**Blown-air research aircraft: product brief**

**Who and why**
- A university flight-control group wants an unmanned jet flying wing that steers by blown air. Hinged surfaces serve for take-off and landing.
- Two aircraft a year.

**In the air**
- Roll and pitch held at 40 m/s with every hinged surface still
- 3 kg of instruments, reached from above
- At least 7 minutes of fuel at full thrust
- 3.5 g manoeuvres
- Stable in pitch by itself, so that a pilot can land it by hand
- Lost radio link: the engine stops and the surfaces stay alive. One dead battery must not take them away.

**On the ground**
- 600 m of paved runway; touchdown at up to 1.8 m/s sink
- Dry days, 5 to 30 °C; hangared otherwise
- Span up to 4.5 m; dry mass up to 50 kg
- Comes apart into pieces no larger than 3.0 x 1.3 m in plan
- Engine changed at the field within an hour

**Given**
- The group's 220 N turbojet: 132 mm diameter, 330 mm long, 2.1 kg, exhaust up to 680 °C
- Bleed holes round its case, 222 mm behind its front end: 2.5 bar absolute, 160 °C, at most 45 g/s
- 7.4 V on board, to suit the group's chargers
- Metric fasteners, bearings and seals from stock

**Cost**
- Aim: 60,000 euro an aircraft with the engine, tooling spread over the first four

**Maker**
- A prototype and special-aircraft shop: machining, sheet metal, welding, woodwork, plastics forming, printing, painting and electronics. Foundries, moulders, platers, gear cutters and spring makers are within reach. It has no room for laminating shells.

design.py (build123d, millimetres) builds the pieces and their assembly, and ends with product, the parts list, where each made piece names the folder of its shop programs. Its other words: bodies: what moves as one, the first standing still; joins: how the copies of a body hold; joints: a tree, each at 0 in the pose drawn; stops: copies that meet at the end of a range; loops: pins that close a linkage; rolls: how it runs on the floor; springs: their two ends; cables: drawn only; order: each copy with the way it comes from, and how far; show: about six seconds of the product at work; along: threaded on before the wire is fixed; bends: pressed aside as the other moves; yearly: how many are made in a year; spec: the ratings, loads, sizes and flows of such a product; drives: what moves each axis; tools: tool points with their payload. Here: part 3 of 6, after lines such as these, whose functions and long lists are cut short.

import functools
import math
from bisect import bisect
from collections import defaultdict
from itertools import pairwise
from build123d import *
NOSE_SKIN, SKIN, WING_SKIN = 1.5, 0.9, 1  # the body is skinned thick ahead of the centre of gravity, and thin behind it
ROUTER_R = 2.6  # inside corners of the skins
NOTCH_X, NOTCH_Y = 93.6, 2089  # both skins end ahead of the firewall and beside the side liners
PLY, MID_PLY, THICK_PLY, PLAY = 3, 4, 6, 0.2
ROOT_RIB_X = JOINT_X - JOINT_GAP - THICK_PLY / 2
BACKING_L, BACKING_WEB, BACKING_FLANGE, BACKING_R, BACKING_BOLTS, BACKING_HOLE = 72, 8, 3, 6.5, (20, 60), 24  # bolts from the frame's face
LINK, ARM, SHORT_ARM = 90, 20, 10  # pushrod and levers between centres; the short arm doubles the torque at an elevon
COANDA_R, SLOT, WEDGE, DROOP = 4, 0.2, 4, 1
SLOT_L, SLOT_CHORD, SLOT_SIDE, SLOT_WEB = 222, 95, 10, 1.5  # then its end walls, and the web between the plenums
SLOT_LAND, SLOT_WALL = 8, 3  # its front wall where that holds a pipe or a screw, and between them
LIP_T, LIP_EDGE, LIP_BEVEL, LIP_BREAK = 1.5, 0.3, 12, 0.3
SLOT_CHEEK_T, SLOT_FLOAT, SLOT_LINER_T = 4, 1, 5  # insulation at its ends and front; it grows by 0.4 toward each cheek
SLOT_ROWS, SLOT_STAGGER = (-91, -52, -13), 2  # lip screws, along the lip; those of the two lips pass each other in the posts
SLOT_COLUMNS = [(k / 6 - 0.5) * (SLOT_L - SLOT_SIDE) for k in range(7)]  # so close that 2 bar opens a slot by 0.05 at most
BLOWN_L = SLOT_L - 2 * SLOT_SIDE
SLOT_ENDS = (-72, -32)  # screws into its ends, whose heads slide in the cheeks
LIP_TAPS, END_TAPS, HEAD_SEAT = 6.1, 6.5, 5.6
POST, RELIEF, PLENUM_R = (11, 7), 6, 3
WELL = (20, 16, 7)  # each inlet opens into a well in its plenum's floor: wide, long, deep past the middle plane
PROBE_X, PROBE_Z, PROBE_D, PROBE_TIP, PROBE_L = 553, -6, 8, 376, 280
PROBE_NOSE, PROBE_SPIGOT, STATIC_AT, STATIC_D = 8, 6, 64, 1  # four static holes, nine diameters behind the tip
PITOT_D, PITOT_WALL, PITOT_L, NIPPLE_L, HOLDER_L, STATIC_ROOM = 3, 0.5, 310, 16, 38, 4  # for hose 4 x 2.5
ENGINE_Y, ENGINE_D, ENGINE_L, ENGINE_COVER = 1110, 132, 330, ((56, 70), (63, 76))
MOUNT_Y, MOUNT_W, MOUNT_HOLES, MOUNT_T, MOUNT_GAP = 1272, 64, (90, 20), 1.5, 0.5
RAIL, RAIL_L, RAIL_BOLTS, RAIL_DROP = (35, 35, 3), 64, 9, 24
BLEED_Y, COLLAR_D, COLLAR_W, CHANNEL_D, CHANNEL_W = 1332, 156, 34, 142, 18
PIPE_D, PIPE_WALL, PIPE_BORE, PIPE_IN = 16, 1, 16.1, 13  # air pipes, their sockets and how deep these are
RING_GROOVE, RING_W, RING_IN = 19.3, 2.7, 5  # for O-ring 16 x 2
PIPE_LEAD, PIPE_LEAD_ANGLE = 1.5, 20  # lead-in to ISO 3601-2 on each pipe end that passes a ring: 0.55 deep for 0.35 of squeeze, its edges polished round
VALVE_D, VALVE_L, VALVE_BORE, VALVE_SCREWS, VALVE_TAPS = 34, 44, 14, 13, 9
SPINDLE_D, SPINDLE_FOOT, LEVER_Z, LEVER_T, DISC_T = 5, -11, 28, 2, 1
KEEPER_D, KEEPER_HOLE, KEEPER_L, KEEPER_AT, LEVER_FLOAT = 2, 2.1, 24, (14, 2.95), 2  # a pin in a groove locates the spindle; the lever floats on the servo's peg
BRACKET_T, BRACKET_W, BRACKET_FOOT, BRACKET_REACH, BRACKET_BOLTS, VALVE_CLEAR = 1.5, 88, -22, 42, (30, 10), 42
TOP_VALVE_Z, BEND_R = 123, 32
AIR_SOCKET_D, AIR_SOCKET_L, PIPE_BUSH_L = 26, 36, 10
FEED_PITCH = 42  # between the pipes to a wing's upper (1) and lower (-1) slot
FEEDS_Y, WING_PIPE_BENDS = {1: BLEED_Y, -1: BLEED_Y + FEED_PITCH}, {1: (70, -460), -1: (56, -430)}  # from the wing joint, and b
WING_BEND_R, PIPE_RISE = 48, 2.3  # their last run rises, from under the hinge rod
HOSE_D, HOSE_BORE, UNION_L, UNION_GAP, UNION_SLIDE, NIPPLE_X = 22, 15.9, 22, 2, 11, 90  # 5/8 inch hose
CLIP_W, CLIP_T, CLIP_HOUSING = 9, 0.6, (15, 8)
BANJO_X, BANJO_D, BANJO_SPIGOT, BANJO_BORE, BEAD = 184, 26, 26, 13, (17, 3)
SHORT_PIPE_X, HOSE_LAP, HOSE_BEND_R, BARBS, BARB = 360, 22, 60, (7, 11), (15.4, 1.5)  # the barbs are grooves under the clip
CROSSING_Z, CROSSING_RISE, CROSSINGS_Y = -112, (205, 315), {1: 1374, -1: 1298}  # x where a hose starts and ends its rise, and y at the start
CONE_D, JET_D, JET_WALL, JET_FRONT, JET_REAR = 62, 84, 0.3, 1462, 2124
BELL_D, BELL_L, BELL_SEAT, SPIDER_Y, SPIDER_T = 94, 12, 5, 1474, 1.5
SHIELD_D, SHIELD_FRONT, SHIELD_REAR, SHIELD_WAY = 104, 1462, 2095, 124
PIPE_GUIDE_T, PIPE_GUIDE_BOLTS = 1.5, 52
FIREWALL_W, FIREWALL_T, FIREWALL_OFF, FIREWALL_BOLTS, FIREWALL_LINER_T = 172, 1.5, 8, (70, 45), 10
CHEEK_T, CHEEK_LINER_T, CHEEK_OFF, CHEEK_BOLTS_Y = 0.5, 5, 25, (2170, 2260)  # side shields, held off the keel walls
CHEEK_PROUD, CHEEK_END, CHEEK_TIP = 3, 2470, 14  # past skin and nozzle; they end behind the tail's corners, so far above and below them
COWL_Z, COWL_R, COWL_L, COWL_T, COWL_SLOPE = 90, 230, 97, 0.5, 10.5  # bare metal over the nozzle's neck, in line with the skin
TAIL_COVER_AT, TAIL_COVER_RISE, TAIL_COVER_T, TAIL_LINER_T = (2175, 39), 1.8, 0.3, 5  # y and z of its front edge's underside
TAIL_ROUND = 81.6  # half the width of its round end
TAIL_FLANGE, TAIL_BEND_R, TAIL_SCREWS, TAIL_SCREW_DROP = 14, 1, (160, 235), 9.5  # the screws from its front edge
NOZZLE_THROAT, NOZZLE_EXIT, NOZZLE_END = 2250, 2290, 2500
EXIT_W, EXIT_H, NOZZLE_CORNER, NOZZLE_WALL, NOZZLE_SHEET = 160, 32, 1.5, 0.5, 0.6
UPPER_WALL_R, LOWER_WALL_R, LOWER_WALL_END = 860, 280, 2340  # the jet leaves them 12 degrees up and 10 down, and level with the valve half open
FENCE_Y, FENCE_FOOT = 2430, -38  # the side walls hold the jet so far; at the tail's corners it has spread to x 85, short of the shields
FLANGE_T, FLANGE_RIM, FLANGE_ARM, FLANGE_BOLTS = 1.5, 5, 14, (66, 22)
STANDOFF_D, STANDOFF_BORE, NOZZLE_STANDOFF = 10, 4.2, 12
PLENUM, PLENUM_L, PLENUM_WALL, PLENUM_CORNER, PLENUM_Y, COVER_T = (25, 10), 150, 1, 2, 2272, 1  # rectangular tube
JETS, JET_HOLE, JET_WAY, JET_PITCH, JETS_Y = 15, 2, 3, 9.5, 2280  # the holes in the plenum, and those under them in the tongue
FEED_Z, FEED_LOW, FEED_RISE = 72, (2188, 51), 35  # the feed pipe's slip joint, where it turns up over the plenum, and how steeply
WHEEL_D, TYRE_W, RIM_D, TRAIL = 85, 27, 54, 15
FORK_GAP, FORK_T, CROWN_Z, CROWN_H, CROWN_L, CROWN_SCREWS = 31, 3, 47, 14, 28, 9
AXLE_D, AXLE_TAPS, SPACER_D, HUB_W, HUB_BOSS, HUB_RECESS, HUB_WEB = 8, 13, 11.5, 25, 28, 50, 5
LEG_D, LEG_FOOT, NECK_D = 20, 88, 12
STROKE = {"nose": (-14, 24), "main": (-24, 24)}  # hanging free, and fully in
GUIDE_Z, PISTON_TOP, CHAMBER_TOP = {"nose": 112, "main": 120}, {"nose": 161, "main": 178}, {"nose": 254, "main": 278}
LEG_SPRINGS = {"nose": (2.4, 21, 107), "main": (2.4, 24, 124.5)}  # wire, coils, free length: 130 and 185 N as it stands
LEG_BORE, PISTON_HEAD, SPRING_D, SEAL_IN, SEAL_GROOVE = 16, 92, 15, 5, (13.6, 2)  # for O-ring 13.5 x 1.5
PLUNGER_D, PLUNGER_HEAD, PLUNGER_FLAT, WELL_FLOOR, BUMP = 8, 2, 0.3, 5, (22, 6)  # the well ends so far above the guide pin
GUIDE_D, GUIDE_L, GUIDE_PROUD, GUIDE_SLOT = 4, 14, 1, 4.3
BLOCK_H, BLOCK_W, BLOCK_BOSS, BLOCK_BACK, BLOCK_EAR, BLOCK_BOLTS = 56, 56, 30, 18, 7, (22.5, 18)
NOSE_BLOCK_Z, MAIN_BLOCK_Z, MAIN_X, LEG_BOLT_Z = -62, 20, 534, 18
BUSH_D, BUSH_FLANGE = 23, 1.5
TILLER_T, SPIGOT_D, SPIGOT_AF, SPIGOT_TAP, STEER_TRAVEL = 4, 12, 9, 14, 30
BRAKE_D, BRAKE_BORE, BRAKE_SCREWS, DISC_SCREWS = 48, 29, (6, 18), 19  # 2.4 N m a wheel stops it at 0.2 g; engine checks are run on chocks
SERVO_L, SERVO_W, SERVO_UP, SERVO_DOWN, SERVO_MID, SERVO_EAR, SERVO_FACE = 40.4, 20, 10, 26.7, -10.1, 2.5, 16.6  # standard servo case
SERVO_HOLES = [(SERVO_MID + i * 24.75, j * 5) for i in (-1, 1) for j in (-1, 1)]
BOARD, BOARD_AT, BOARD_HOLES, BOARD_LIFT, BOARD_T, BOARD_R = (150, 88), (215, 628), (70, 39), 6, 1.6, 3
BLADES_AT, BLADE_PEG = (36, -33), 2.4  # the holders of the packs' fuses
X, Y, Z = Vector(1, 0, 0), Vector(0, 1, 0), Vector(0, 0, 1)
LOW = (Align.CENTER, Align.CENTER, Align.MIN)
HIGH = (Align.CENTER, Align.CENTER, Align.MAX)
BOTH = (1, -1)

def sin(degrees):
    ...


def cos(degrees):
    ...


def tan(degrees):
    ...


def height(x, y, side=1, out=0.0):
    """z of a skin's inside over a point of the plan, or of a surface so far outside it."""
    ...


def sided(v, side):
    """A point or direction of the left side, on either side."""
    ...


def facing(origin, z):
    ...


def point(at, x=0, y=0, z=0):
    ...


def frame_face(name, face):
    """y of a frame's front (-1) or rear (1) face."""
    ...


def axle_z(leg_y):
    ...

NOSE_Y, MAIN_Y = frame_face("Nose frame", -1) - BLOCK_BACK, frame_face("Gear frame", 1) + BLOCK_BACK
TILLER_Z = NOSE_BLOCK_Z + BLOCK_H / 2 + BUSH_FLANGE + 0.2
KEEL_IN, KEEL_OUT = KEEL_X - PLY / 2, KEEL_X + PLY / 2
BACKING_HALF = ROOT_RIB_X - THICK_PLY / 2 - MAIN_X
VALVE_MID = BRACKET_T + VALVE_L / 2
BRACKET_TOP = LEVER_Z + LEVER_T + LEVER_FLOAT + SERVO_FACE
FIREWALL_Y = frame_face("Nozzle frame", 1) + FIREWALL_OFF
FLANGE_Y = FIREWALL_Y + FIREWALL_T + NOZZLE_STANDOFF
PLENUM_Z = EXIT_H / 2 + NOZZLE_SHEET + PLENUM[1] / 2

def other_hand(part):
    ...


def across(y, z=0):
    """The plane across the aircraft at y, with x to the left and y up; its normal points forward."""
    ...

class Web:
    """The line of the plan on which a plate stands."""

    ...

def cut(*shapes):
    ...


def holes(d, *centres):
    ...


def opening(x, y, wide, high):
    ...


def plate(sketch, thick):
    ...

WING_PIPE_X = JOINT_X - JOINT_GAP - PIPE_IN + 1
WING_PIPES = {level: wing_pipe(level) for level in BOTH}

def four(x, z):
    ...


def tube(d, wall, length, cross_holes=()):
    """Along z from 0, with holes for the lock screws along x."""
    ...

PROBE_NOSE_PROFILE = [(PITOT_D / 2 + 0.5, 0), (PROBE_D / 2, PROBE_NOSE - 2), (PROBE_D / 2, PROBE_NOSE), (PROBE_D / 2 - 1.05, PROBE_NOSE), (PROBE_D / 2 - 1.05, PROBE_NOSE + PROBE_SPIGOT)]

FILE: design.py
def make_probe_nose():
    """Closes the outer tube round the pitot tube."""
    with BuildPart() as nose:
        add(turned([(PITOT_D / 2 + 0.05, 0), *PROBE_NOSE_PROFILE, (PITOT_D / 2 + 0.05, PROBE_NOSE + PROBE_SPIGOT)]))
    return nose.part


def make_pitot_tube():
    return tube(PITOT_D, PITOT_WALL, PITOT_L)


def make_static_nipple():
    return tube(PITOT_D, PITOT_WALL, NIPPLE_L)


PROBE_END = Vector(PROBE_X, PROBE_TIP + PROBE_NOSE + PROBE_L, PROBE_Z)
STATIC_FOOT = PROBE_END + Vector(-PROBE_D / 2 - 0.1, STATIC_ROOM / 2, 0)


def make_probe_holder():
    """Bonded to the root rib. Origin on the outer tube's end, behind which a chamber leads to the static nipple; the axis is y."""
    reach = ROOT_RIB_X - THICK_PLY / 2 - PROBE_X
    with BuildPart() as holder:
        with Locations((0, 10 - HOLDER_L / 2, 0)):
            Box(2 * reach, HOLDER_L, 14)
            with Locations((reach - 1.5, 0, 5)):
                Box(3, HOLDER_L, 24)
        with Locations(facing((0, STATIC_ROOM, 0), -Y)):
            Cylinder(PROBE_D / 2 + 0.1, HOLDER_L, align=LOW, mode=Mode.SUBTRACT)
        with Locations(facing((0, 0, 0), Y), facing((0, STATIC_ROOM / 2, 0), -X)):
            Cylinder(PITOT_D / 2 + 0.1, 20, align=LOW, mode=Mode.SUBTRACT)
    return holder.part


# ================================================================ air system
def turned(profile):
    """A solid of revolution about z, from (radius, z) corners."""
    with BuildPart(mode=Mode.PRIVATE) as body:
        with BuildSketch(Plane.XZ):
            Polygon(*profile, align=None)
        revolve(axis=Axis.Z)
    return body.part


def groove(d, wide, z):
    return Pos(0, 0, z) * Cylinder(d / 2, wide, mode=Mode.PRIVATE)


COLLAR_BORE, COLLAR_GROOVE, COLLAR_RINGS = ENGINE_D + 0.2, ENGINE_D + 3.3, 13


def make_bleed_collar():
    """Gathers the air from the holes in the engine's case; z along the engine, ports to x, y and -x."""
    with BuildPart() as collar:
        Cylinder(COLLAR_D / 2, COLLAR_W)
        Cylinder(COLLAR_BORE / 2, COLLAR_W, mode=Mode.SUBTRACT)
        chamfer(collar.edges().filter_by(GeomType.CIRCLE), 0.5)
        cut(groove(CHANNEL_D, CHANNEL_W, 0), *[groove(COLLAR_GROOVE, RING_W, k * COLLAR_RINGS) for k in BOTH])
        with Locations(*[facing(v * (COLLAR_D / 2 + 1), v) for v in (X, Y, -X)]):
            Cylinder(PIPE_BORE / 2, 11, align=HIGH, mode=Mode.SUBTRACT)
    return collar.part


def pipe_sockets(length, bore):
    """A socket with an O-ring groove and a lead-in at each end of a body that stands on z = 0, and the bore between them."""
    r = PIPE_BORE / 2
    end = [(0, 0), (r + 0.5, 0), (r, 0.5), (r, RING_IN - RING_W / 2), (RING_GROOVE / 2, RING_IN - RING_W / 2), (RING_GROOVE / 2, RING_IN + RING_W / 2), (r, RING_IN + RING_W / 2), (r, PIPE_IN)]
    end += [(bore / 2, PIPE_IN)] * (bore < PIPE_BORE)
    return turned(end + [(x, length - z) for x, z in end[::-1]])


def make_valve_body():
    """Flow along z; the spindle enters from +x."""
    with BuildPart() as body:
        Cylinder(VALVE_D / 2, VALVE_L, align=LOW)
        chamfer(body.edges().filter_by(GeomType.CIRCLE), 0.5)
        cut(pipe_sockets(VALVE_L, VALVE_BORE))
        with Locations(facing((SPINDLE_FOOT - 1.5, 0, VALVE_L / 2), X)):
            Cylinder(SPINDLE_D / 2, VALVE_D, align=LOW, mode=Mode.SUBTRACT)
        with Locations(*[(0, k * VALVE_SCREWS, 0) for k in BOTH]):
            Cylinder(1.5, VALVE_TAPS, align=LOW, mode=Mode.SUBTRACT)  # M3
        with Locations(KEEPER_AT):
            Cylinder(KEEPER_HOLE / 2, KEEPER_L, align=LOW, mode=Mode.SUBTRACT)
    return body.part


def make_air_socket():
    """Insulates a root rib or the fin frame, and takes the pipe of the wing or nozzle as that slides on."""
    with BuildPart() as socket:
        Cylinder(AIR_SOCKET_D / 2, AIR_SOCKET_L, align=LOW)
        chamfer(socket.edges().filter_by(GeomType.CIRCLE), 0.5)
        cut(pipe_sockets(AIR_SOCKET_L, PIPE_BORE))
    return socket.part


def sleeve(outside, bore, length):
    with BuildPart() as ring:
        Cylinder(outside / 2, length, align=LOW)
        Cylinder(bore / 2, length, align=LOW, mode=Mode.SUBTRACT)
    return ring.part


def make_pipe_bush():
    return sleeve(AIR_SOCKET_D, PIPE_BORE, PIPE_BUSH_L)


SPINDLE_TOP, SPINDLE_R, LEVER_FLAT = LEVER_Z + LEVER_T - 0.3, SPINDLE_D / 2 - 0.02, 1.5
SPINDLE_RING, SPINDLE_GROOVE = 10, (3.4, 1.5)  # for O-ring 3.3 x 1
KEEPER_GROOVE = (3.8, KEEPER_D + 0.05)


def make_valve_spindle():
    """Along z from the bore's middle; the disc's flat and the lever's flat face +x."""
    r, floor, (low, high) = SPINDLE_R, SPINDLE_GROOVE[0] / 2, (SPINDLE_RING - k * SPINDLE_GROOVE[1] / 2 for k in BOTH)
    with BuildPart() as spindle:
        add(turned([(0, SPINDLE_FOOT), (r - 0.3, SPINDLE_FOOT), (r, SPINDLE_FOOT + 0.3), (r, low), (floor, low), (floor, high), (r, high), (r, SPINDLE_TOP), (0, SPINDLE_TOP)]))
        cut(groove(SPINDLE_D + 1, KEEPER_GROOVE[1], KEEPER_AT[0]) - groove(*KEEPER_GROOVE, KEEPER_AT[0]))
        with Locations((5 - DISC_T / 2, 0, 0)):
            Box(10, 10, VALVE_BORE, mode=Mode.SUBTRACT)
        with Locations((5 + LEVER_FLAT, 0, LEVER_Z)):
            Box(10, 10, 5, align=LOW, mode=Mode.SUBTRACT)
        Cylinder(1, 10, rotation=(0, 90, 0), mode=Mode.SUBTRACT)  # M2
    return spindle.part


def make_valve_disc():
    """It is screwed tight with the valve shut, which centres it in the bore."""
    with BuildSketch() as disc:
        Circle(VALVE_BORE / 2 - 0.1)
        cut(*holes(2.2, (0, 0)))
    return plate(disc.sketch, DISC_T)


def make_valve_lever():
    """Thin stainless, so that little heat reaches the servo, whose peg slides in the slot."""
    with BuildSketch() as lever:
        with Locations((ARM / 2, 0)):
            SlotOverall(ARM + 11, 11)
        with Locations((ARM, 0)):
            SlotOverall(7, 6.1, mode=Mode.SUBTRACT)
        with BuildSketch(mode=Mode.SUBTRACT):
            Circle(SPINDLE_D / 2 + 0.03)
            with Locations(Rot(0, 0, 45) * Pos(5 + LEVER_FLAT + 0.05, 0)):
                Rectangle(10, 10, mode=Mode.SUBTRACT)
    return plate(lever.sketch, LEVER_T)


def bracket_web_holes():
    """Across the web, and up it."""
    return [*holes(PIPE_D + 2, (0, 0)), *holes(3.4, *[(k * VALVE_SCREWS, 0) for k in BOTH]), *holes(4.5, *[(k * BRACKET_BOLTS[0], BRACKET_BOLTS[1]) for k in BOTH])]


def bracket_shelf_holes():
    """Out from the wall, and across."""
    at = Location((VALVE_MID, 0), 90)
    return [at * opening(SERVO_MID, 0, SERVO_L + 0.5, SERVO_W + 0.5), *[at * h for h in holes(3.2, *SERVO_HOLES)]]


def make_valve_bracket():
    """Stainless, which keeps the valve's heat from servo and wall; x out from the wall along the flow, z up the spindle."""
    t = BRACKET_T
    with BuildPart() as bracket:
        with BuildSketch(Plane.XZ) as side:
            Polygon((0, BRACKET_FOOT), (t, BRACKET_FOOT), (t, BRACKET_TOP), (BRACKET_REACH, BRACKET_TOP), (BRACKET_REACH, BRACKET_TOP + t), (0, BRACKET_TOP + t), align=None)
            fillet(side.vertices().sort_by_distance((t, BRACKET_TOP, 0))[0], t)
            fillet(side.vertices().sort_by_distance((0, BRACKET_TOP + t, 0))[0], 2 * t)
        extrude(amount=BRACKET_W / 2, both=True)
        with BuildSketch(Plane.YZ):
            add(bracket_web_holes())
        extrude(amount=t, mode=Mode.SUBTRACT)
        with BuildSketch(Plane.XY.offset(BRACKET_TOP)):
            add(bracket_shelf_holes())
        extrude(amount=t, mode=Mode.SUBTRACT)
    return bracket.part


PIPE_TIP_R = PIPE_D / 2 - PIPE_LEAD * tan(PIPE_LEAD_ANGLE)


def lead_in(end, inward):
    """The ring that is cut off a pipe's end, so that it opens an O-ring without shaving it."""
    clear = PIPE_D - PIPE_TIP_R
    return facing(end, inward) * turned([(PIPE_TIP_R, 0), (clear, 0), (clear, 2 * PIPE_LEAD)])


def bent_pipe(corners, radius, d=PIPE_D, bore=PIPE_D - 2 * PIPE_WALL, leads=()):
    """Leads: the ends that pass an O-ring, as pipe_ends gives them."""
    with BuildPart() as pipe:
        with BuildLine() as path:
            FilletPolyline(*corners, radius=radius)
        with BuildSketch(Plane(corners[0], z_dir=corners[1] - corners[0])):
            Circle(d / 2)
            Circle(bore / 2, mode=Mode.SUBTRACT)
        sweep(path=path.line)
        cut(*[lead_in(*end) for end in leads])
    return pipe.part


def pipe_ends(corners):
    """Its start and its end, each with the way into the pipe."""
    return [(end, (inner - end).normalized()) for end, inner in (corners[:2], corners[:-3:-1])]


NIPPLE = (CHANNEL_D / 2, NIPPLE_X)
STUB = (NIPPLE_X + UNION_GAP, KEEL_OUT + BRACKET_T + PIPE_IN - 1)
BODY_PIPE = (KEEL_OUT + BRACKET_T + VALVE_L - PIPE_IN + 2, WING_PIPE_X - 2)  # it grows by 1.3 into the valve's socket
TOP_VALVE_Y = frame_face("Gear frame", 1)
ELBOW = [Vector(0, BLEED_Y, CHANNEL_D / 2), Vector(0, BLEED_Y, TOP_VALVE_Z), Vector(0, TOP_VALVE_Y - KEEL_OUT + NIPPLE_X, TOP_VALVE_Z)]
FEED_SOCKET_Y = frame_face("Fin frame", 1) - AIR_SOCKET_L
NOZZLE_PIPE = [
    Vector(0, TOP_VALVE_Y + BRACKET_T + VALVE_L - PIPE_IN + 2, TOP_VALVE_Z),
    Vector(0, TOP_VALVE_Y + 100, TOP_VALVE_Z),
    Vector(0, FEED_SOCKET_Y - 40, FEED_Z),
    Vector(0, FEED_SOCKET_Y + PIPE_IN - 1, FEED_Z),
]
FEED_PIPE = [
    Vector(0, FEED_SOCKET_Y + AIR_SOCKET_L - PIPE_IN + 1, FEED_Z),
    Vector(0, FLANGE_Y + 8, FEED_Z),
    Vector(0, *FEED_LOW),
    Vector(0, PLENUM_Y, FEED_LOW[1] + (PLENUM_Y - FEED_LOW[0]) * tan(FEED_RISE)),
    Vector(0, PLENUM_Y, PLENUM_Z + PLENUM[1] / 2),
]


def make_bleed_nipple():
    return tube(PIPE_D, PIPE_WALL, NIPPLE[1] - NIPPLE[0])


def make_bleed_stub():
    """From a union hose, at z = 0, into its valve."""
    with BuildPart() as pipe:
        add(tube(PIPE_D, PIPE_WALL, STUB[1] - STUB[0]))
        cut(lead_in(Z * (STUB[1] - STUB[0]), -Z))
    return pipe.part


def make_body_air_pipe():
    """Along z from the valve, with a hole toward x for the banjo."""
    with BuildPart() as pipe:
        add(tube(PIPE_D, PIPE_WALL, BODY_PIPE[1] - BODY_PIPE[0]))
        cut(lead_in((0, 0, 0), Z), lead_in(Z * (BODY_PIPE[1] - BODY_PIPE[0]), -Z))
        with Locations(facing((0, 0, BANJO_X - BODY_PIPE[0]), X)):
            Cylinder(BANJO_BORE / 2, PIPE_D, align=LOW, mode=Mode.SUBTRACT)
    return pipe.part


def make_short_air_pipe():
    """From a cross hose, at z = 0, to the root rib."""
    with BuildPart() as pipe:
        add(tube(PIPE_D, PIPE_WALL, BODY_PIPE[1] - SHORT_PIPE_X))
        cut(*[groove(PIPE_D + 1, BARB[1], z) - groove(*BARB, z) for z in BARBS])
        cut(lead_in(Z * (BODY_PIPE[1] - SHORT_PIPE_X), -Z))
    return pipe.part


BANJO_TIP = BANJO_D / 2 + BANJO_SPIGOT
BANJO_PROFILE = [(PIPE_D / 2 - 0.5, BANJO_TIP), (BEAD[0] / 2, BANJO_TIP - BEAD[1]), (PIPE_D / 2, BANJO_TIP - BEAD[1] - 1.5), (PIPE_D / 2, BANJO_D / 2), (BANJO_D / 2, BANJO_D / 2), (BANJO_D / 2, -BANJO_D / 2)]


def make_air_banjo():
    """The body's pipe passes through its head, along x; the beaded spigot points up z."""
    with BuildPart() as banjo:
        add(turned([(0, 0), (BANJO_BORE / 2, 0), (BANJO_BORE / 2, BANJO_TIP), *BANJO_PROFILE, (0, -BANJO_D / 2)]))
        Cylinder(PIPE_BORE / 2, 2 * BANJO_D, rotation=(0, 90, 0), mode=Mode.SUBTRACT)
    return banjo.part


def crossing_corners(side):
    """From that side's banjo to the other side's short pipe; one hose passes behind the other."""
    start, end = CROSSING_RISE
    corners = [(BANJO_X, BLEED_Y, HOSE_LAP - BANJO_TIP), (BANJO_X, BLEED_Y, CROSSING_Z), (-start, CROSSINGS_Y[side], CROSSING_Z), (-end, FEEDS_Y[-1], 0), (-SHORT_PIPE_X - HOSE_LAP, FEEDS_Y[-1], 0)]
    return [sided(Vector(c), side) for c in corners]


def cross_hose(side):
    return bent_pipe(crossing_corners(side), HOSE_BEND_R, HOSE_D, HOSE_BORE)


def make_hose_clip():
    """Worm-drive clip, about z; its screw lies along y."""
    r, (long, wide) = HOSE_D / 2, CLIP_HOUSING
    with BuildPart() as clip:
        Cylinder(r + CLIP_T, CLIP_W)
        with Locations((r + wide / 2 - 1, 0, 0)):
            Box(wide, long, CLIP_W)
        with Locations(facing((r + wide / 2, long / 2, 0), Y)):
            Cylinder(3, 5, align=LOW)
        Cylinder(r, CLIP_W, mode=Mode.SUBTRACT)
    return clip.part


def make_bleed_elbow():
    return bent_pipe(ELBOW, BEND_R)


def make_nozzle_air_pipe():
    return bent_pipe(NOZZLE_PIPE, BEND_R, leads=pipe_ends(NOZZLE_PIPE))


def make_nozzle_feed_pipe():
    return bent_pipe(FEED_PIPE, BEND_R, leads=pipe_ends(FEED_PIPE)[:1])


def make_left_upper_slot_pipe():
    return bent_pipe(WING_PIPES[1], WING_BEND_R, leads=pipe_ends(WING_PIPES[1])[:1])


def make_right_upper_slot_pipe():
    return other_hand(make_left_upper_slot_pipe())


def make_left_lower_slot_pipe():
    return bent_pipe(WING_PIPES[-1], WING_BEND_R, leads=pipe_ends(WING_PIPES[-1])[:1])


def make_right_lower_slot_pipe():
    return other_hand(make_left_lower_slot_pipe())


SLOT_FACES = {1: Location(), -1: Rot(0, 180, 0)}  # the lower half of the unit is the upper half, turned over
LIP_SEAT = Rot(-WEDGE, 0, 0) * Pos(0, 0, COANDA_R + SLOT)  # the plane that the upper lip is screwed on
LIP_SCREWS = [(x + SLOT_STAGGER, y) for x in SLOT_COLUMNS for y in SLOT_ROWS]
LIP_FRONT = -(SLOT_CHORD + (COANDA_R + SLOT) * sin(WEDGE)) / cos(WEDGE)
LIP_HALF = SLOT_L / 2 - 0.2
PLENUM_FRONT = SLOT_LAND - SLOT_CHORD
SLOT_INLETS = [Pos(k * FEED_PITCH / 2, -SLOT_CHORD, 0) * Rot(DROOP + PIPE_RISE, 0, 0) * Pos(0, -3, 0) for k in BOTH]  # y along each pipe
INLET_D, INLET_DEPTH = PIPE_D + 0.2, SLOT_LAND + PLENUM_R + 3  # the pipe is set in high-temperature silicone


def plenum_plan(hand):
    """A plenum, seen from the lip; the floor of the other plenum's well stands up in it. Beside the inlets its front wall is thin between the screws."""
    with BuildSketch(mode=Mode.PRIVATE) as room:
        add(opening(0, (PLENUM_FRONT - COANDA_R) / 2, BLOWN_L, -COANDA_R - PLENUM_FRONT))
        cut(opening(-hand * FEED_PITCH / 2, PLENUM_FRONT, WELL[0] + 2 * SLOT_WEB, 2 * (WELL[1] + SLOT_WEB)))
        fillet(room.vertices(), PLENUM_R)
        for start, end in pairwise(SLOT_COLUMNS):
            if start * end > 0:
                with Locations(((start + end) / 2, PLENUM_FRONT)):
                    RectangleRounded(end - start - SLOT_SIDE, 2 * (SLOT_LAND - SLOT_WALL), PLENUM_R)
        with Locations(*[(x, point(LIP_SEAT, 0, y).Y) for x in SLOT_COLUMNS[1:-1] for y in SLOT_ROWS[1:]]):
            SlotOverall(*POST, mode=Mode.SUBTRACT)
    return room.sketch


def well_plan(hand):
    with BuildSketch(mode=Mode.PRIVATE) as well:
        with Locations((hand * FEED_PITCH / 2, PLENUM_FRONT + WELL[1] / 2)):
            RectangleRounded(*WELL[:2], PLENUM_R)
    return well.sketch


def slot_body(hand):
    """Two plenums with their posts, and the Coanda edge. Air leaves between the edge's crown and a lip; the upper inlet lies outboard."""
    r = COANDA_R
    half = [(r * sin(WEDGE), r * cos(WEDGE)), *[(p.Y, p.Z) for p in (point(LIP_SEAT, 0, y) for y in (0, LIP_FRONT))]]
    under = [(y, -z) for y, z in half[::-1]]
    with BuildPart() as body:
        with BuildSketch(Plane.YZ):
            with BuildLine():
                ThreePointArc(under[-1], (r, 0), half[0])
                Polyline(*half, *under)
            make_face()
        extrude(amount=SLOT_L / 2, both=True)
        for face in SLOT_FACES.values():
            for shape, floor in ((plenum_plan(hand), SLOT_WEB / 2), (well_plan(hand), -WELL[2])):
                with BuildSketch(Plane(face).offset(floor)):
                    add(shape)
                extrude(amount=30, mode=Mode.SUBTRACT)
            with BuildSketch(Plane(face * LIP_SEAT)):
                SlotOverall(BLOWN_L, 2 * RELIEF)
                split(bisect_by=Plane.XZ)
            extrude(amount=-SLOT, mode=Mode.SUBTRACT)
            with Locations(*[face * LIP_SEAT * Pos(x, y) for x, y in LIP_SCREWS]):
                Cylinder(1.5, LIP_TAPS, align=HIGH, mode=Mode.SUBTRACT)  # M3
        with Locations(*[inlet * Rot(-90, 0, 0) for inlet in SLOT_INLETS]):
            Cylinder(INLET_D / 2, INLET_DEPTH, align=LOW, mode=Mode.SUBTRACT)
            with Locations((0, 0, INLET_DEPTH)):
                Cone(INLET_D / 2, 0, INLET_D / 2 / tan(118 / 2), align=LOW, mode=Mode.SUBTRACT)  # the drill's point
        with Locations(*[facing((k * SLOT_L / 2, y, 0), X * k) for k in BOTH for y in SLOT_ENDS]):
            Cylinder(1.5, END_TAPS, align=HIGH, mode=Mode.SUBTRACT)  # M3
    return body.part


def make_left_slot_body():
    return slot_body(1)


def make_right_slot_body():
    return slot_body(-1)


def make_slot_lip():
    """Bevelled to a thin edge over the slot, which stays crisp so that the jet leaves it cleanly; its other outer edges are broken."""
    with BuildPart() as lip:
        Box(2 * LIP_HALF, -LIP_FRONT, LIP_T, align=(Align.CENTER, Align.MAX, Align.MIN))
        chamfer(lip.edges().group_by(Axis.Z)[-1].sort_by(Axis.Y)[:3], LIP_BREAK)
        with BuildSketch(Plane.YZ):
            Polygon((0, LIP_EDGE), (0, LIP_T), ((LIP_EDGE - LIP_T) / tan(LIP_BEVEL), LIP_T), align=None)
        extrude(amount=LIP_HALF, both=True, mode=Mode.SUBTRACT)
        with Locations(*LIP_SCREWS):
            Cylinder(1.7, 2 * LIP_T, mode=Mode.SUBTRACT)
    return lip.part


def make_slot_liner():
    """Between the slot unit's front and the edges of the skins."""
    top = point(LIP_SEAT, 0, LIP_FRONT, LIP_T - 1).Z
    with BuildSketch() as liner:
        Rectangle(SLOT_L, 2 * top)
        cut(*holes(PIPE_D + 0.7, *[(inlet.position.X, inlet.position.Z) for inlet in SLOT_INLETS]))
    return plate(liner.sketch, SLOT_LINER_T)


# ================================================================ exhaust
def make_jet_pipe():
    return tube(JET_D, JET_WALL, JET_REAR - JET_FRONT)


BELL_FLARE = BELL_L - BELL_SEAT
BELL_OUTSIDE = [(JET_D / 2 + 1.5, BELL_L), (JET_D / 2 + 1.5, BELL_FLARE), (BELL_D / 2, 1), (BELL_D / 2, 0)]
BELL_MOUTH = [(BELL_D / 2 - 1, 0), (JET_D / 2 - 0.6, BELL_FLARE - 1), (JET_D / 2 - 0.6, BELL_FLARE)]
BELL_BORE = [(JET_D / 2 + 0.05, BELL_FLARE), (JET_D / 2 + 0.05, BELL_L)]


def make_bellmouth():
    """Leads the cooling air into the jet pipe; z aft from its lip."""
    with BuildPart() as bell:
        add(turned(BELL_OUTSIDE + BELL_MOUTH + BELL_BORE))
    return bell.part


def make_pipe_spider():
    """Keeps the jet pipe in the middle of its shield, and slides there as the pipe grows by 7 mm."""
    with BuildSketch() as spider:
        with PolarLocations(SHIELD_D / 2 - 5, 3, 90):
            Rectangle(12, 8)
        Circle(SHIELD_D / 2 - JET_WALL - 0.4, mode=Mode.INTERSECT)
        Circle(JET_D / 2 + 3.5)
        Circle(JET_D / 2 + 0.1, mode=Mode.SUBTRACT)
    return plate(spider.sketch, SPIDER_T)


def make_heat_shield():
    return tube(SHIELD_D, JET_WALL, SHIELD_REAR - SHIELD_FRONT)


LAGGING_FRONT, LAGGING_D, LAGGING_T = SPIDER_Y + SPIDER_T, SHIELD_D - 2 * JET_WALL - 0.1, 9.6


def make_pipe_lagging():
    """Bonded on the firewall; the jet pipe grows through it."""
    return sleeve(LAGGING_D, LAGGING_D - 2 * LAGGING_T, FIREWALL_Y - LAGGING_FRONT)


def make_pipe_guide():
    """On the gear frame; its four thin fingers centre the heat shield, and the cooling air passes between them."""
    with BuildSketch() as guide:
        Circle(SHIELD_WAY / 2 + 7)
        add(holes(12, *four(PIPE_GUIDE_BOLTS, PIPE_GUIDE_BOLTS)))
        Circle(SHIELD_WAY / 2, mode=Mode.SUBTRACT)
        with PolarLocations(SHIELD_D / 2 + 5, 4, 45):
            Rectangle(16, 8)
        cut(*holes(SHIELD_D + 0.6, (0, 0)), *holes(3.4, *four(PIPE_GUIDE_BOLTS, PIPE_GUIDE_BOLTS)))
    return plate(guide.sketch, PIPE_GUIDE_T)


COWL_PLACE = Pos(0, FIREWALL_Y - 0.5, COWL_Z) * Rot(-COWL_SLOPE, 0, 0)

COWL_ARC = math.degrees(math.asin(FIREWALL_W / 2 / COWL_R))  # to each side


def make_nozzle_cowl():
    """Origin inside the crown of its front edge."""
    with BuildPart() as cowl:
        with BuildSketch(Plane.XZ):
            with BuildLine():
                inner, outer = (CenterArc((0, -COWL_R), r, 90 - COWL_ARC, 2 * COWL_ARC) for r in (COWL_R, COWL_R + COWL_T))
                for end in (0, 1):
                    Line(inner @ end, outer @ end)
            make_face()
        extrude(amount=-COWL_L)
    return cowl.part


def firewall_outline(rear):
    """Under the cowl at that y, and down to the outside of the lower skin."""
    half, crown = FIREWALL_W / 2, COWL_Z - (rear - COWL_PLACE.position.Y) * tan(COWL_SLOPE)
    shoulder, chine = crown - COWL_R * (1 - cos(COWL_ARC)) / cos(COWL_SLOPE), height(half, rear, -1) - SKIN
    with BuildSketch(mode=Mode.PRIVATE) as shape:
        with BuildLine():
            ThreePointArc((-half, shoulder), (0, crown), (half, shoulder))
            Polyline((half, shoulder), (half, chine), (0, height(0, rear, -1) - SKIN), (-half, chine), (-half, shoulder))
        make_face()
    return shape.sketch


def make_firewall():
    """Carries the nozzle on ceramic standoffs, and stands off the nozzle frame on four more, so that air washes the wood."""
    with BuildSketch() as shape:
        add(firewall_outline(FIREWALL_Y + FIREWALL_T))
        cut(*holes(JET_D + 6, (0, 0)), *holes(PIPE_D + 2, (0, FEED_Z)), *holes(4.5, *NOZZLE_BOLTS, *four(*FIREWALL_BOLTS)))
    return plate(shape.sketch, FIREWALL_T)


def make_firewall_liner():
    with BuildSketch() as shape:
        add(firewall_outline(FIREWALL_Y + FIREWALL_T + FIREWALL_LINER_T + 2))
        cut(*holes(JET_D + 5, (0, 0)), *holes(STANDOFF_D + 0.4, *NOZZLE_BOLTS, *four(*FIREWALL_BOLTS)))
        with Locations((0, FEED_Z + 20)):
            SlotOverall(40 + PIPE_D + 1, PIPE_D + 1, rotation=90, mode=Mode.SUBTRACT)
    return plate(shape.sketch, FIREWALL_LINER_T)


CHEEK, CHEEK_LINER = (Web((KEEL_IN - CHEEK_OFF + k * thick / 2, 0), Y, thick) for k, thick in ((-1, CHEEK_T), (1, CHEEK_LINER_T)))


TAIL_COVER = Pos(0, *TAIL_COVER_AT) * Rot(TAIL_COVER_RISE, 0, 0)
TAIL_HALF, TAIL_STRAIGHT, TAIL_L = KEEL_IN - CHEEK_OFF - CHEEK_T, FENCE_Y - TAIL_COVER_AT[0], NOZZLE_END - TAIL_COVER_AT[0]
TAIL_FLAT = TAIL_HALF - TAIL_COVER_T - TAIL_BEND_R  # to the bends


def notch_side(thick, hole):
    """Beside the nozzle. It stands higher and deeper than the nozzle's wall and the edges of the skins, which so see none of it."""
    front, meet = NOTCH_Y + ROUTER_R + 0.4, NOZZLE_THROAT - 15
    cover = [(p.Y, p.Z) for p in (point(TAIL_COVER, 0, y, TAIL_COVER_T) for y in (meet + 30 - TAIL_COVER_AT[0], TAIL_STRAIGHT))]
    skin = {side: [(y, height(NOTCH_X, y, side) + side * (SKIN + CHEEK_PROUD / 2)) for y in (front, meet)] for side in BOTH}
    foot = [(LOWER_WALL_END - 40, height(NOTCH_X, LOWER_WALL_END - 40, -1) - CHEEK_PROUD), (FENCE_Y, FENCE_FOOT - CHEEK_PROUD)]
    with BuildSketch() as shape:
        Polygon(*skin[-1], *foot, (CHEEK_END, -CHEEK_TIP), (CHEEK_END, CHEEK_TIP), *cover[::-1], *skin[1][::-1], align=None)
        fillet(shape.vertices().filter_by(lambda v: v.X > FENCE_Y + 1), 10)
        cut(*holes(hole, *[(y, 0) for y in CHEEK_BOLTS_Y], *[(p.Y, p.Z) for p in (point(TAIL_COVER, 0, y, -TAIL_SCREW_DROP) for y in TAIL_SCREWS)]))
    return plate(shape.sketch, thick)


def make_side_shield():
    """Bright titanium, which throws the nozzle's heat back; the jet draws air through the gap between them."""
    return notch_side(CHEEK_T, 3.4)


def make_side_liner():
    """Behind the side shield; it keeps the shield off the skins' edges."""
    return notch_side(CHEEK_LINER_T, 6.4)


def tail_plan(half):
    """Over the nozzle, with a slot from the front edge for the feed pipe."""
    pipe = PLENUM_Y - TAIL_COVER_AT[0]
    with BuildSketch(mode=Mode.PRIVATE) as shape:
        with Locations((0, TAIL_STRAIGHT)):
            Ellipse(TAIL_ROUND, TAIL_L - TAIL_STRAIGHT)
        add(opening(0, TAIL_STRAIGHT / 2, 2 * half, TAIL_STRAIGHT))
        SlotCenterToCenter(2 * pipe, PIPE_D + 3, rotation=90, mode=Mode.SUBTRACT)
    return shape.sketch


def make_tail_cover():
    """Its flanges are screwed to the side shields, and tie them together; origin under the middle of its front edge."""
    t = TAIL_COVER_T
    with BuildPart() as cover:
        with BuildSketch(Plane.XZ):
            for inset, mode in ((0, Mode.ADD), (t, Mode.SUBTRACT)):
                with BuildSketch(mode=mode) as arch:
                    add(opening(0, (t - inset - TAIL_FLANGE) / 2, 2 * (TAIL_HALF - inset), TAIL_FLANGE + t - inset))
                    fillet(arch.vertices().group_by(Axis.Y)[-1], TAIL_BEND_R + t - inset)
            cut(opening(0, 0, 2 * TAIL_FLAT, 2 * TAIL_FLANGE))
        extrude(amount=-TAIL_STRAIGHT)
        extrude(tail_plan(TAIL_FLAT), amount=t, dir=Z)
        with Locations(*[facing((0, y, -TAIL_SCREW_DROP), X) for y in TAIL_SCREWS]):
            Cylinder(1.7, 3 * TAIL_HALF, mode=Mode.SUBTRACT)
    return cover.part


def make_tail_liner():
    return plate(tail_plan(TAIL_FLAT), TAIL_LINER_T)


NOZZLE_R, NOZZLE_ROUND = JET_D / 2 + 0.1, JET_REAR + 1  # it laps on the jet pipe


def nozzle_section(t, grow):
    """The upper half of the passage, from the round (0) to the throat (1). Each share of the girth keeps its place, and the area nearly so."""
    x, z, r, flat = EXIT_W / 2 + grow, EXIT_H / 2 + grow, NOZZLE_R + grow, (1 - cos(180 * t)) / 2
    with BuildLine(mode=Mode.PRIVATE) as line:
        FilletPolyline((x, 0), (x, z), (-x, z), (-x, 0), radius=NOZZLE_CORNER + grow)
    throat, steps, edges = line.wire().order_edges(), [k / 8 for k in range(9)], []
    for edge, (start, end) in zip(throat, pairwise(NOZZLE_TURNS)):
        turns = [start + (end - start) * s for s in steps]
        edges.append(Edge.make_spline([(edge @ s) * flat + Vector(cos(a), sin(a)) * r * (1 - flat) for s, a in zip(steps, turns)], parameters=steps))
    return across(NOZZLE_ROUND + (NOZZLE_THROAT - NOZZLE_ROUND) * t) * Face(Wire([*edges, Edge.make_line(edges[-1] @ 1, edges[0] @ 0)]))


NOZZLE_TURNS = (0, 13.7, 15.9, 164.1, 166.3, 180)  # where the throat's sides, corners and top begin on the round


def nozzle_passage(grow, beyond=0):
    """Its upper half, grown by a wall; it may run on beyond both ends."""
    sections = [nozzle_section(k / 12, grow) for k in range(13)]
    with BuildPart(mode=Mode.PRIVATE) as passage:
        loft(sections)
        extrude(sections[0], amount=NOZZLE_ROUND - FLANGE_Y + beyond, dir=-Y)
        if beyond:
            extrude(sections[-1], amount=beyond, dir=Y)
    return passage.part


def make_nozzle():
    """Half of the duct from its flange to the throat; the two are welded along the chord plane, and lap on the jet pipe."""
    with BuildPart() as half:
        add(nozzle_passage(NOZZLE_WALL))
        cut(nozzle_passage(0))
    return half.part


NOZZLE_BOLTS = four(*FLANGE_BOLTS)


def make_nozzle_flange():
    """A ring with an arm to each standoff. It takes only shear and drag: the jet pipe, guided at its front, takes the nozzle's moment."""
    r = NOZZLE_R + NOZZLE_WALL
    with BuildSketch() as shape:
        Circle(r + FLANGE_RIM)
        for bolt in NOZZLE_BOLTS[:2]:
            SlotCenterPoint((0, 0), bolt, FLANGE_ARM)
        cut(*holes(2 * r + 0.1, (0, 0)), *holes(4.5, *NOZZLE_BOLTS))
    return plate(shape.sketch, FLANGE_T)


def curved_wall(side, y, grow=0):
    """Height of the upper or lower wall behind the exit."""
    radius = UPPER_WALL_R if side > 0 else LOWER_WALL_R
    return y, side * (EXIT_H / 2 + radius - math.sqrt((radius - grow) ** 2 - (y - NOZZLE_EXIT) ** 2))


def wall_arc(side, start, end, grow=0):
    return [curved_wall(side, y, grow) for y in (start, (start + end) / 2, end)]


def nozzle_wall(side, end):
    """The upper or lower wall: flat from the throat to the exit, and curved from there."""
    inside, outside = (wall_arc(side, NOZZLE_EXIT, end, grow) for grow in (0, NOZZLE_SHEET))
    with BuildPart(mode=Mode.PRIVATE) as wall:
        with BuildSketch(Plane.YZ):
            with BuildLine():
                ThreePointArc(*inside)
                ThreePointArc(*outside)
                Polyline(inside[0], (NOZZLE_THROAT, inside[0][1]), (NOZZLE_THROAT, outside[0][1]), outside[0])
                Line(inside[-1], outside[-1])
            make_face()
        extrude(amount=EXIT_W / 2 + NOZZLE_SHEET, both=True)
    return wall.part


JET_HOLES = [((k - (JETS - 1) / 2) * JET_PITCH, JETS_Y) for k in range(JETS)]


def tongue_plan():
    with BuildSketch(mode=Mode.PRIVATE) as shape:
        with Locations((0, FENCE_Y)):
            Ellipse(EXIT_W / 2 + NOZZLE_SHEET, NOZZLE_END - FENCE_Y)
            Rectangle(EXIT_W + 2 * NOZZLE_SHEET, FENCE_Y - NOZZLE_THROAT, align=(Align.CENTER, Align.MAX))
        cut(*holes(JET_WAY, *JET_HOLES))
    return shape.sketch


def make_nozzle_tongue():
    """The upper wall, which ends round. The jet clings to it; the control jets release it, and it swings down to the lip."""
    with BuildPart() as tongue:
        add(nozzle_wall(1, NOZZLE_END + 5))
        extrude(tongue_plan(), amount=100, dir=Z, mode=Mode.INTERSECT)
    return tongue.part


def make_nozzle_lip():
    """The lower wall."""
    with BuildPart() as lip:
        add(nozzle_wall(-1, LOWER_WALL_END))
    return lip.part


def make_nozzle_fence():
    """A side wall, between tongue and lip."""
    top, foot = wall_arc(1, NOZZLE_EXIT, FENCE_Y), wall_arc(-1, NOZZLE_EXIT, LOWER_WALL_END)
    with BuildSketch() as shape:
        with BuildLine():
            ThreePointArc(*top)
            Polyline(top[-1], (FENCE_Y, FENCE_FOOT), foot[-1])
            ThreePointArc(*foot)
            Polyline(foot[0], (NOZZLE_THROAT, -EXIT_H / 2), (NOZZLE_THROAT, EXIT_H / 2), top[0])
        make_face()
    return plate(shape.sketch, NOZZLE_SHEET)


def make_plenum():
    """Along x. It lies on the tongue, with the feed pipe's hole above and the control jets below."""
    with BuildPart() as plenum:
        with BuildSketch(Plane.YZ):
            RectangleRounded(*PLENUM, PLENUM_CORNER)
            offset(amount=-PLENUM_WALL, mode=Mode.SUBTRACT)
        extrude(amount=PLENUM_L / 2, both=True)
        Cylinder(PIPE_D / 2 - PIPE_WALL, PLENUM[1], align=LOW, mode=Mode.SUBTRACT)
        with Locations(*[(x, y - PLENUM_Y) for x, y in JET_HOLES]):
            Cylinder(JET_HOLE / 2, PLENUM[1], align=HIGH, mode=Mode.SUBTRACT)
    return plenum.part


def make_plenum_cover():
    """Closes an end of the plenum."""
    with BuildSketch() as cover:
        RectangleRounded(*PLENUM, PLENUM_CORNER)
    return plate(cover.sketch, COVER_T)


RAIL_HOLE = KEEL_IN - MOUNT_HOLES[0]
RAIL_TOP = -MOUNT_GAP / 2 - MOUNT_T


def make_engine_rail():
    """Along z; x inward from the keel wall, y down it."""
    wide, high, wall = RAIL
    with BuildPart() as rail:
        with BuildSketch():
            Polygon((0, 0), (wide, 0), (wide, wall), (wall, wall), (wall, high), (0, high), align=None)
        extrude(amount=RAIL_L / 2, both=True)
        with Locations(*[facing((RAIL_HOLE, 0, k * MOUNT_HOLES[1]), Y) for k in BOTH]):
            Cylinder(2.25, 10, mode=Mode.SUBTRACT)
        with Locations(*[facing((0, RAIL_DROP + RAIL_TOP, k * RAIL_BOLTS), X) for k in BOTH]):
            Cylinder(2.75, 10, mode=Mode.SUBTRACT)
    return rail.part


# ================================================================ landing gear: z up the leg from the axle's height
def gear_block(bore):
    """Bolted to a frame at +y; origin on the leg's axis."""
    with BuildPart() as block:
        with Locations((0, BLOCK_BACK - BLOCK_EAR / 2, 0)):
            Box(BLOCK_W, BLOCK_EAR, BLOCK_H)
        with Locations((0, (BLOCK_BACK - BLOCK_BOSS / 2) / 2, 0)):
            Box(BLOCK_BOSS, BLOCK_BACK + BLOCK_BOSS / 2, BLOCK_H)
        Cylinder(bore / 2, BLOCK_H, mode=Mode.SUBTRACT)
        chamfer(block.edges().filter_by(GeomType.CIRCLE), 0.5)
        with Locations(*[facing((i * BLOCK_BOLTS[0], BLOCK_BACK, j * BLOCK_BOLTS[1]), Y) for i in BOTH for j in BOTH]):
            Cylinder(2.75, 2 * BLOCK_EAR, mode=Mode.SUBTRACT)
        if bore == LEG_D:
            with Locations(facing((0, 0, LEG_BOLT_Z), Y)):
                Cylinder(2.5, 2 * BLOCK_BACK, mode=Mode.SUBTRACT)  # M5 behind the leg
                Cylinder(2.75, BLOCK_BOSS, align=HIGH, mode=Mode.SUBTRACT)
    return block.part


def make_nose_gear_block():
    return gear_block(BUSH_D)


def make_main_gear_block():
    return gear_block(LEG_D)


def backing_plan():
    with BuildSketch(mode=Mode.PRIVATE) as channel:
        add(opening(0, BACKING_L / 2, 2 * BACKING_HALF, BACKING_L))
        with Locations((0, BACKING_WEB + BACKING_L / 2)):
            RectangleRounded(2 * (BACKING_HALF - BACKING_FLANGE), BACKING_L, BACKING_R, mode=Mode.SUBTRACT)
        cut(opening(0, BACKING_L, 2 * (BACKING_HALF - BACKING_FLANGE), BACKING_L))
    return channel.sketch


def make_backing_channel():
    """Its web is tapped for a gear block's screws; origin in the middle of the face that lies on the frame, flanges toward +y."""
    with BuildPart() as channel:
        extrude(backing_plan(), amount=BLOCK_H / 2, both=True)
        with Locations(*[facing((x, 0, z), Y) for x, z in four(*BLOCK_BOLTS)]):
            Cylinder(2.5, BACKING_WEB + BACKING_R, align=LOW, mode=Mode.SUBTRACT)  # M5
        with Locations(facing((0, 0, 0), Y)):
            Cylinder(BACKING_HOLE / 2, BACKING_WEB, align=LOW, mode=Mode.SUBTRACT)
        with Locations(*[facing((0, y, k * BLOCK_BOLTS[1]), X) for y in BACKING_BOLTS for k in BOTH]):
            Cylinder(2.55, 2 * BACKING_HALF, mode=Mode.SUBTRACT)
    return channel.part


LEG_R = LEG_D / 2 - 0.02
SPRING_L = {kind: CHAMBER_TOP[kind] - PLUNGER_HEAD - PISTON_TOP[kind] for kind in STROKE}
NOSE_SHOULDER = NOSE_BLOCK_Z - BLOCK_H / 2 - BUSH_FLANGE - axle_z(NOSE_Y)
NOSE_TOP, MAIN_TOP = TILLER_Z - axle_z(NOSE_Y), MAIN_BLOCK_Z + BLOCK_H / 2 - axle_z(MAIN_Y)
MAIN_BOLT = MAIN_BLOCK_Z + LEG_BOLT_Z - axle_z(MAIN_Y)
LEG_PROFILES = {  # outside, from the foot up
    "nose": [(LEG_R - 0.5, LEG_FOOT), (LEG_R, LEG_FOOT + 0.5), (LEG_R, NOSE_SHOULDER - 3), (13, NOSE_SHOULDER - 3), (13, NOSE_SHOULDER), (LEG_R, NOSE_SHOULDER), (LEG_R, NOSE_TOP - 0.5), (LEG_R - 0.5, NOSE_TOP), (SPIGOT_D / 2, NOSE_TOP), (SPIGOT_D / 2, NOSE_TOP + TILLER_T - 0.2)],
    "main": [(LEG_D / 2 - 0.5, LEG_FOOT), (LEG_D / 2, LEG_FOOT + 0.5), (LEG_D / 2, MAIN_TOP - BLOCK_H - 2), (LEG_R, MAIN_TOP - BLOCK_H - 1), (LEG_R, MAIN_TOP - 0.5), (LEG_R - 0.5, MAIN_TOP)],
}


def guide_slot(kind):
    """Its middle and its length."""
    out, home = STROKE[kind]
    return GUIDE_Z[kind] + (out + home) / 2, home - out + GUIDE_D + 0.1


def leg(kind):
    outside, top, (middle, long) = LEG_PROFILES[kind], CHAMBER_TOP[kind], guide_slot(kind)
    with BuildPart() as strut:
        add(turned([(0, top), (LEG_BORE / 2, top), (LEG_BORE / 2, LEG_FOOT + 0.5), (LEG_BORE / 2 + 0.5, LEG_FOOT), *outside, (0, outside[-1][1])]))
        with BuildSketch(Plane.XZ):
            with Locations((0, middle)):
                SlotOverall(long, GUIDE_SLOT, rotation=90)
        extrude(amount=-LEG_D, mode=Mode.SUBTRACT)
        if kind == "nose":
            with Locations(*[(k * (SPIGOT_AF / 2 + 5), 0, NOSE_TOP) for k in BOTH]):
                Box(10, 20, 10, align=LOW, mode=Mode.SUBTRACT)
            with Locations((0, 0, outside[-1][1])):
                Cylinder(2.5, SPIGOT_TAP, align=HIGH, mode=Mode.SUBTRACT)  # M5
        else:
            with Locations(facing((0, 0, MAIN_BOLT), Y)):
                Cylinder(2.55, LEG_D, mode=Mode.SUBTRACT)
    return strut.part


def make_nose_leg():
    return leg("nose")


def make_main_leg():
    return leg("main")


CROWN_BORE, CROWN_MID, CROWN_PIN = 10, CROWN_Z + CROWN_H / 2, 3
PISTON_R = LEG_BORE / 2 - 0.025
PISTON_NECK = [(CROWN_BORE / 2 - 0.4, CROWN_Z), (CROWN_BORE / 2 + 0.015, CROWN_Z + 0.5), (CROWN_BORE / 2 + 0.015, CROWN_Z + CROWN_H), (NECK_D / 2, CROWN_Z + CROWN_H), (NECK_D / 2, PISTON_HEAD - 2), (PISTON_R, PISTON_HEAD)]


def piston(kind):
    """Sealed near its top, with a well for the plunger."""
    top, floor, well = PISTON_TOP[kind], GUIDE_Z[kind] + WELL_FLOOR, PLUNGER_D / 2
    with BuildPart() as slider:
        add(turned([(0, CROWN_Z), *PISTON_NECK, (PISTON_R, top - 0.5), (PISTON_R - 0.5, top), (well + 0.3, top), (well, top - 0.3), (well, floor), (0, floor)]))
        cut(groove(LEG_D, SEAL_GROOVE[1], top - SEAL_IN) - groove(*SEAL_GROOVE, top - SEAL_IN))
        for z, d, along in ((GUIDE_Z[kind], GUIDE_D, Y), (CROWN_MID, CROWN_PIN, X)):
            with Locations(facing((0, 0, z), along)):
                Cylinder(d / 2, LEG_D, mode=Mode.SUBTRACT)
    return slider.part


def make_piston():
    return piston("main")


def make_nose_piston():
    return piston("nose")


PLUNGER_R = PLUNGER_D / 2 - 0.015


def plunger_span(kind):
    """Its tip, and the top of its flat, which stays above the piston."""
    return GUIDE_Z[kind] + WELL_FLOOR + STROKE[kind][1] + 1, PISTON_TOP[kind] + STROKE[kind][1] + 4


def plunger(kind):
    """The spring holds its head against the top of the leg's bore."""
    top, (tip, flat) = CHAMBER_TOP[kind], plunger_span(kind)
    with BuildPart() as pin:
        add(turned([(0, tip), (PLUNGER_R - 0.3, tip), (PLUNGER_R, tip + 0.3), (PLUNGER_R, top - PLUNGER_HEAD), (SPRING_D / 2, top - PLUNGER_HEAD), (SPRING_D / 2, top), (0, top)]))
        with Locations((PLUNGER_R - PLUNGER_FLAT + 5, 0, flat)):
            Box(10, 10, flat - tip, align=HIGH, mode=Mode.SUBTRACT)
    return pin.part


def make_main_plunger():
    return plunger("main")


def make_nose_plunger():
    return plunger("nose")


def make_fork_crown():
    """Origin in its middle."""
    with BuildPart() as crown:
        Box(FORK_GAP, CROWN_L, CROWN_H)
        Hole(CROWN_BORE / 2)
        chamfer(crown.edges().filter_by(GeomType.CIRCLE).sort_by(Axis.Z)[-1], 0.4)
        Cylinder(CROWN_PIN / 2, FORK_GAP, rotation=(0, 90, 0), mode=Mode.SUBTRACT)
        with Locations(*[facing((0, k * CROWN_SCREWS, 0), X) for k in BOTH]):
            Cylinder(2, FORK_GAP, mode=Mode.SUBTRACT)  # M4
    return crown.part


def make_fork_plate():
    """x aft from the leg, y up from the axle."""
    with BuildSketch() as cheek:
        with BuildLine():
            Polyline((TRAIL - 11, 0), (-CROWN_L / 2 - 1, CROWN_Z), (-CROWN_L / 2 - 1, CROWN_Z + CROWN_H), (CROWN_L / 2 + 1, CROWN_Z + CROWN_H), (TRAIL + 11, 16), (TRAIL + 11, 0))
            ThreePointArc((TRAIL + 11, 0), (TRAIL, -11), (TRAIL - 11, 0))
        make_face()
        fillet(cheek.vertices().filter_by(lambda v: v.Y > 10), 4)
        cut(*holes(4.2, *[(k * CROWN_SCREWS, CROWN_MID) for k in BOTH]), *holes(AXLE_D + 0.1, (TRAIL, 0)))
        cut(*holes(3.2, *[(TRAIL + k * BRAKE_SCREWS[0], BRAKE_SCREWS[1]) for k in BOTH]), *holes(10, (7, 34)))
    return plate(cheek.sketch, FORK_T)


BEARING_D, BEARING_W, BEARING_RING = 22, 7, 12.5  # 608
SEAT_R = BEARING_D / 2 - 0.005  # a light press
HUB_SEAT = [(9.5, HUB_W / 2 - BEARING_W), (SEAT_R, HUB_W / 2 - BEARING_W), (SEAT_R, HUB_W / 2 - 0.3), (BEARING_D / 2 + 0.3, HUB_W / 2)]
HUB_FACE = [*HUB_SEAT, (HUB_BOSS / 2, HUB_W / 2), (HUB_BOSS / 2, HUB_WEB / 2), (HUB_RECESS / 2, HUB_WEB / 2), (HUB_RECESS / 2, HUB_W / 2), (RIM_D / 2, HUB_W / 2)]


def make_wheel_hub():
    """The bearings stand as far apart as the fork allows; the brake lies in the recess round them."""
    with BuildPart() as hub:
        add(turned(HUB_FACE + [(r, -z) for r, z in HUB_FACE[::-1]]))
        with Locations(*[(k * DISC_SCREWS, 0) for k in BOTH]):
            Hole(1.5)  # M3, for the brake's disc
    return hub.part


AXLE_R, AXLE_L, SPACER_L = AXLE_D / 2 - 0.005, FORK_GAP + 2 * FORK_T - 0.2, (FORK_GAP - HUB_W) / 2


def make_axle():
    with BuildPart() as axle:
        Cylinder(AXLE_R, AXLE_L)
        chamfer(axle.edges().filter_by(GeomType.CIRCLE), 0.3)
        for k in BOTH:
            with Locations(facing((0, 0, k * AXLE_L / 2), Z * k)):
                Cylinder(2.5, AXLE_TAPS, align=HIGH, mode=Mode.SUBTRACT)  # M5
    return axle.part


def make_axle_spacer():
    return sleeve(SPACER_D, AXLE_D + 0.1, SPACER_L)


def make_bearing_spacer():
    return sleeve(SPACER_D, AXLE_D + 0.1, HUB_W - 2 * BEARING_W)


def make_tiller():
    with BuildSketch() as tiller:
        Circle(11)
        with Locations((ARM / 2, 0)):
            SlotOverall(ARM + 11, 11)
        cut(*holes(3, (ARM, 0)))  # M3
        with BuildSketch(mode=Mode.SUBTRACT):
            Circle(SPIGOT_D / 2 + 0.05)
            Rectangle(SPIGOT_AF + 0.1, 20, mode=Mode.INTERSECT)
    return plate(tiller.sketch, TILLER_T)


def leg_spring(kind):
    return sleeve(SPRING_D, SPRING_D - 2 * LEG_SPRINGS[kind][0], SPRING_L[kind])


def make_nose_spring():
    return leg_spring("nose")


def make_main_spring():
    return leg_spring("main")


def make_power_board():
    """Joins the two packs through fuses and diodes, and feeds each servo, brake and regulator through a fuse of its own."""
    with BuildPart() as board:
        with BuildSketch():
            RectangleRounded(*BOARD, BOARD_R)
            cut(*holes(3.2, *four(*BOARD_HOLES)), *holes(BLADE_PEG, *[(k * BLADES_AT[0], BLADES_AT[1]) for k in BOTH]))
        extrude(amount=BOARD_T)
    return board.part


# ================================================================ bought units
def make_engine_case():
    """Turbojet, along z from the starter's tip: starter on three struts, front cover, case with bleed holes, exhaust cone."""
    r, bleed, cone = ENGINE_D / 2, BLEED_Y - ENGINE_Y, CONE_D / 2
    with BuildPart() as case:
        add(turned([(44, 70), *ENGINE_COVER, (r, 88), (r, 262), (r - 4, 266), (52, 266), (42, 290), (cone, ENGINE_L), (cone - 1.5, ENGINE_L), (40, 288), (40, 262), (r - 3, 250), (r - 3, 125), (36, 112), (36, 84)]))
        add(turned([(0, 0), (10, 4), (18, 16), (19, 62), (12, 74), (0, 74)]))
        add(turned([(6.2, 124), (16, 124), (16, 250), (6.2, 250)]))
        with PolarLocations(0, 3, 30):
            with Locations(Location((29, 0, 64), (0, 50, 0))):
                Cylinder(2.5, 42)
            with Locations((39, 0, 150)):
                Box(50, 3, 20)
        with Locations((0, 0, bleed)):
            with PolarLocations(r, 30):
                Cylinder(2, 8, rotation=(0, 90, 0), mode=Mode.SUBTRACT)
        with Locations((0, r + 2, 105)):
            Box(30, 12, 20)  # plug and fuel inlet
    return case.part


def make_engine_rotor():
    """Compressor wheel, shaft and turbine."""
    with BuildPart() as rotor:
        add(turned([(0, 80), (7, 84), (12, 104), (22, 116), (22, 123.8), (6, 123.8), (6, 250.2), (22, 250.2), (22, 280), (0, 304)]))
        with PolarLocations(0, 7):
            with Locations(Location((20, 0, 99), (25, 0, 0))):
                Box(28, 1, 22)
        with PolarLocations(0, 13):
            with Locations(Location((29, 0, 272), (40, 0, 0))):
                Box(17, 1, 12)
    return rotor.part


def make_engine_strap():
    """One half of the split mount that is sold with the engine; z along the engine, y away from the split."""
    with BuildPart() as strap:
        Cylinder(ENGINE_D / 2 + MOUNT_T, MOUNT_W)
        Box(2 * MOUNT_HOLES[0] + 18, -2 * RAIL_TOP, MOUNT_W)
        Cylinder(ENGINE_D / 2, MOUNT_W, mode=Mode.SUBTRACT)
        split(bisect_by=Plane.ZX.offset(MOUNT_GAP / 2))
        with Locations(*[facing((i * MOUNT_HOLES[0], 0, j * MOUNT_HOLES[1]), Y) for i in BOTH for j in BOTH]):
            Cylinder(2.25, 10, mode=Mode.SUBTRACT)
    return strap.part


def make_servo_case():
    """The ears' underside lies on z = 0, and the output's axis is z."""
    with BuildPart() as case:
        with BuildSketch(Plane.XY.offset(-SERVO_DOWN)):
            with Locations((SERVO_MID, 0)):
                RectangleRounded(SERVO_L, SERVO_W, 1)
        extrude(amount=SERVO_DOWN + SERVO_UP)
        with BuildSketch():
            with Locations((SERVO_MID, 0)):
                RectangleRounded(54.5, SERVO_W, 1.6)
            cut(*holes(3.2, *SERVO_HOLES))  # over the eyelets
        extrude(amount=SERVO_EAR)
        with Locations((0, 0, SERVO_UP)):
            Cylinder(6.5, 1.6, align=LOW)
            Cylinder(3, 6, mode=Mode.SUBTRACT)
    return case.part


def servo_output(arm):
    """The spline with its aluminium arm, which has an M3 hole."""
    with BuildPart() as output:
        with Locations((0, 0, SERVO_FACE)):
            Cylinder(2.95, SERVO_FACE - SERVO_UP + 2.9, align=HIGH)
            Cylinder(5, 4.5, align=HIGH)
        with BuildSketch(Plane.XY.offset(SERVO_FACE)):
            with Locations((arm / 2, 0)):
                SlotOverall(arm + 8, 8)
            cut(*holes(3, (arm, 0)))
            if arm > SHORT_ARM:
                cut(*holes(5.8, *SERVO_HOLES[2:]))  # waisted, so that a driver reaches the ears
        extrude(amount=-3)
    return output.part
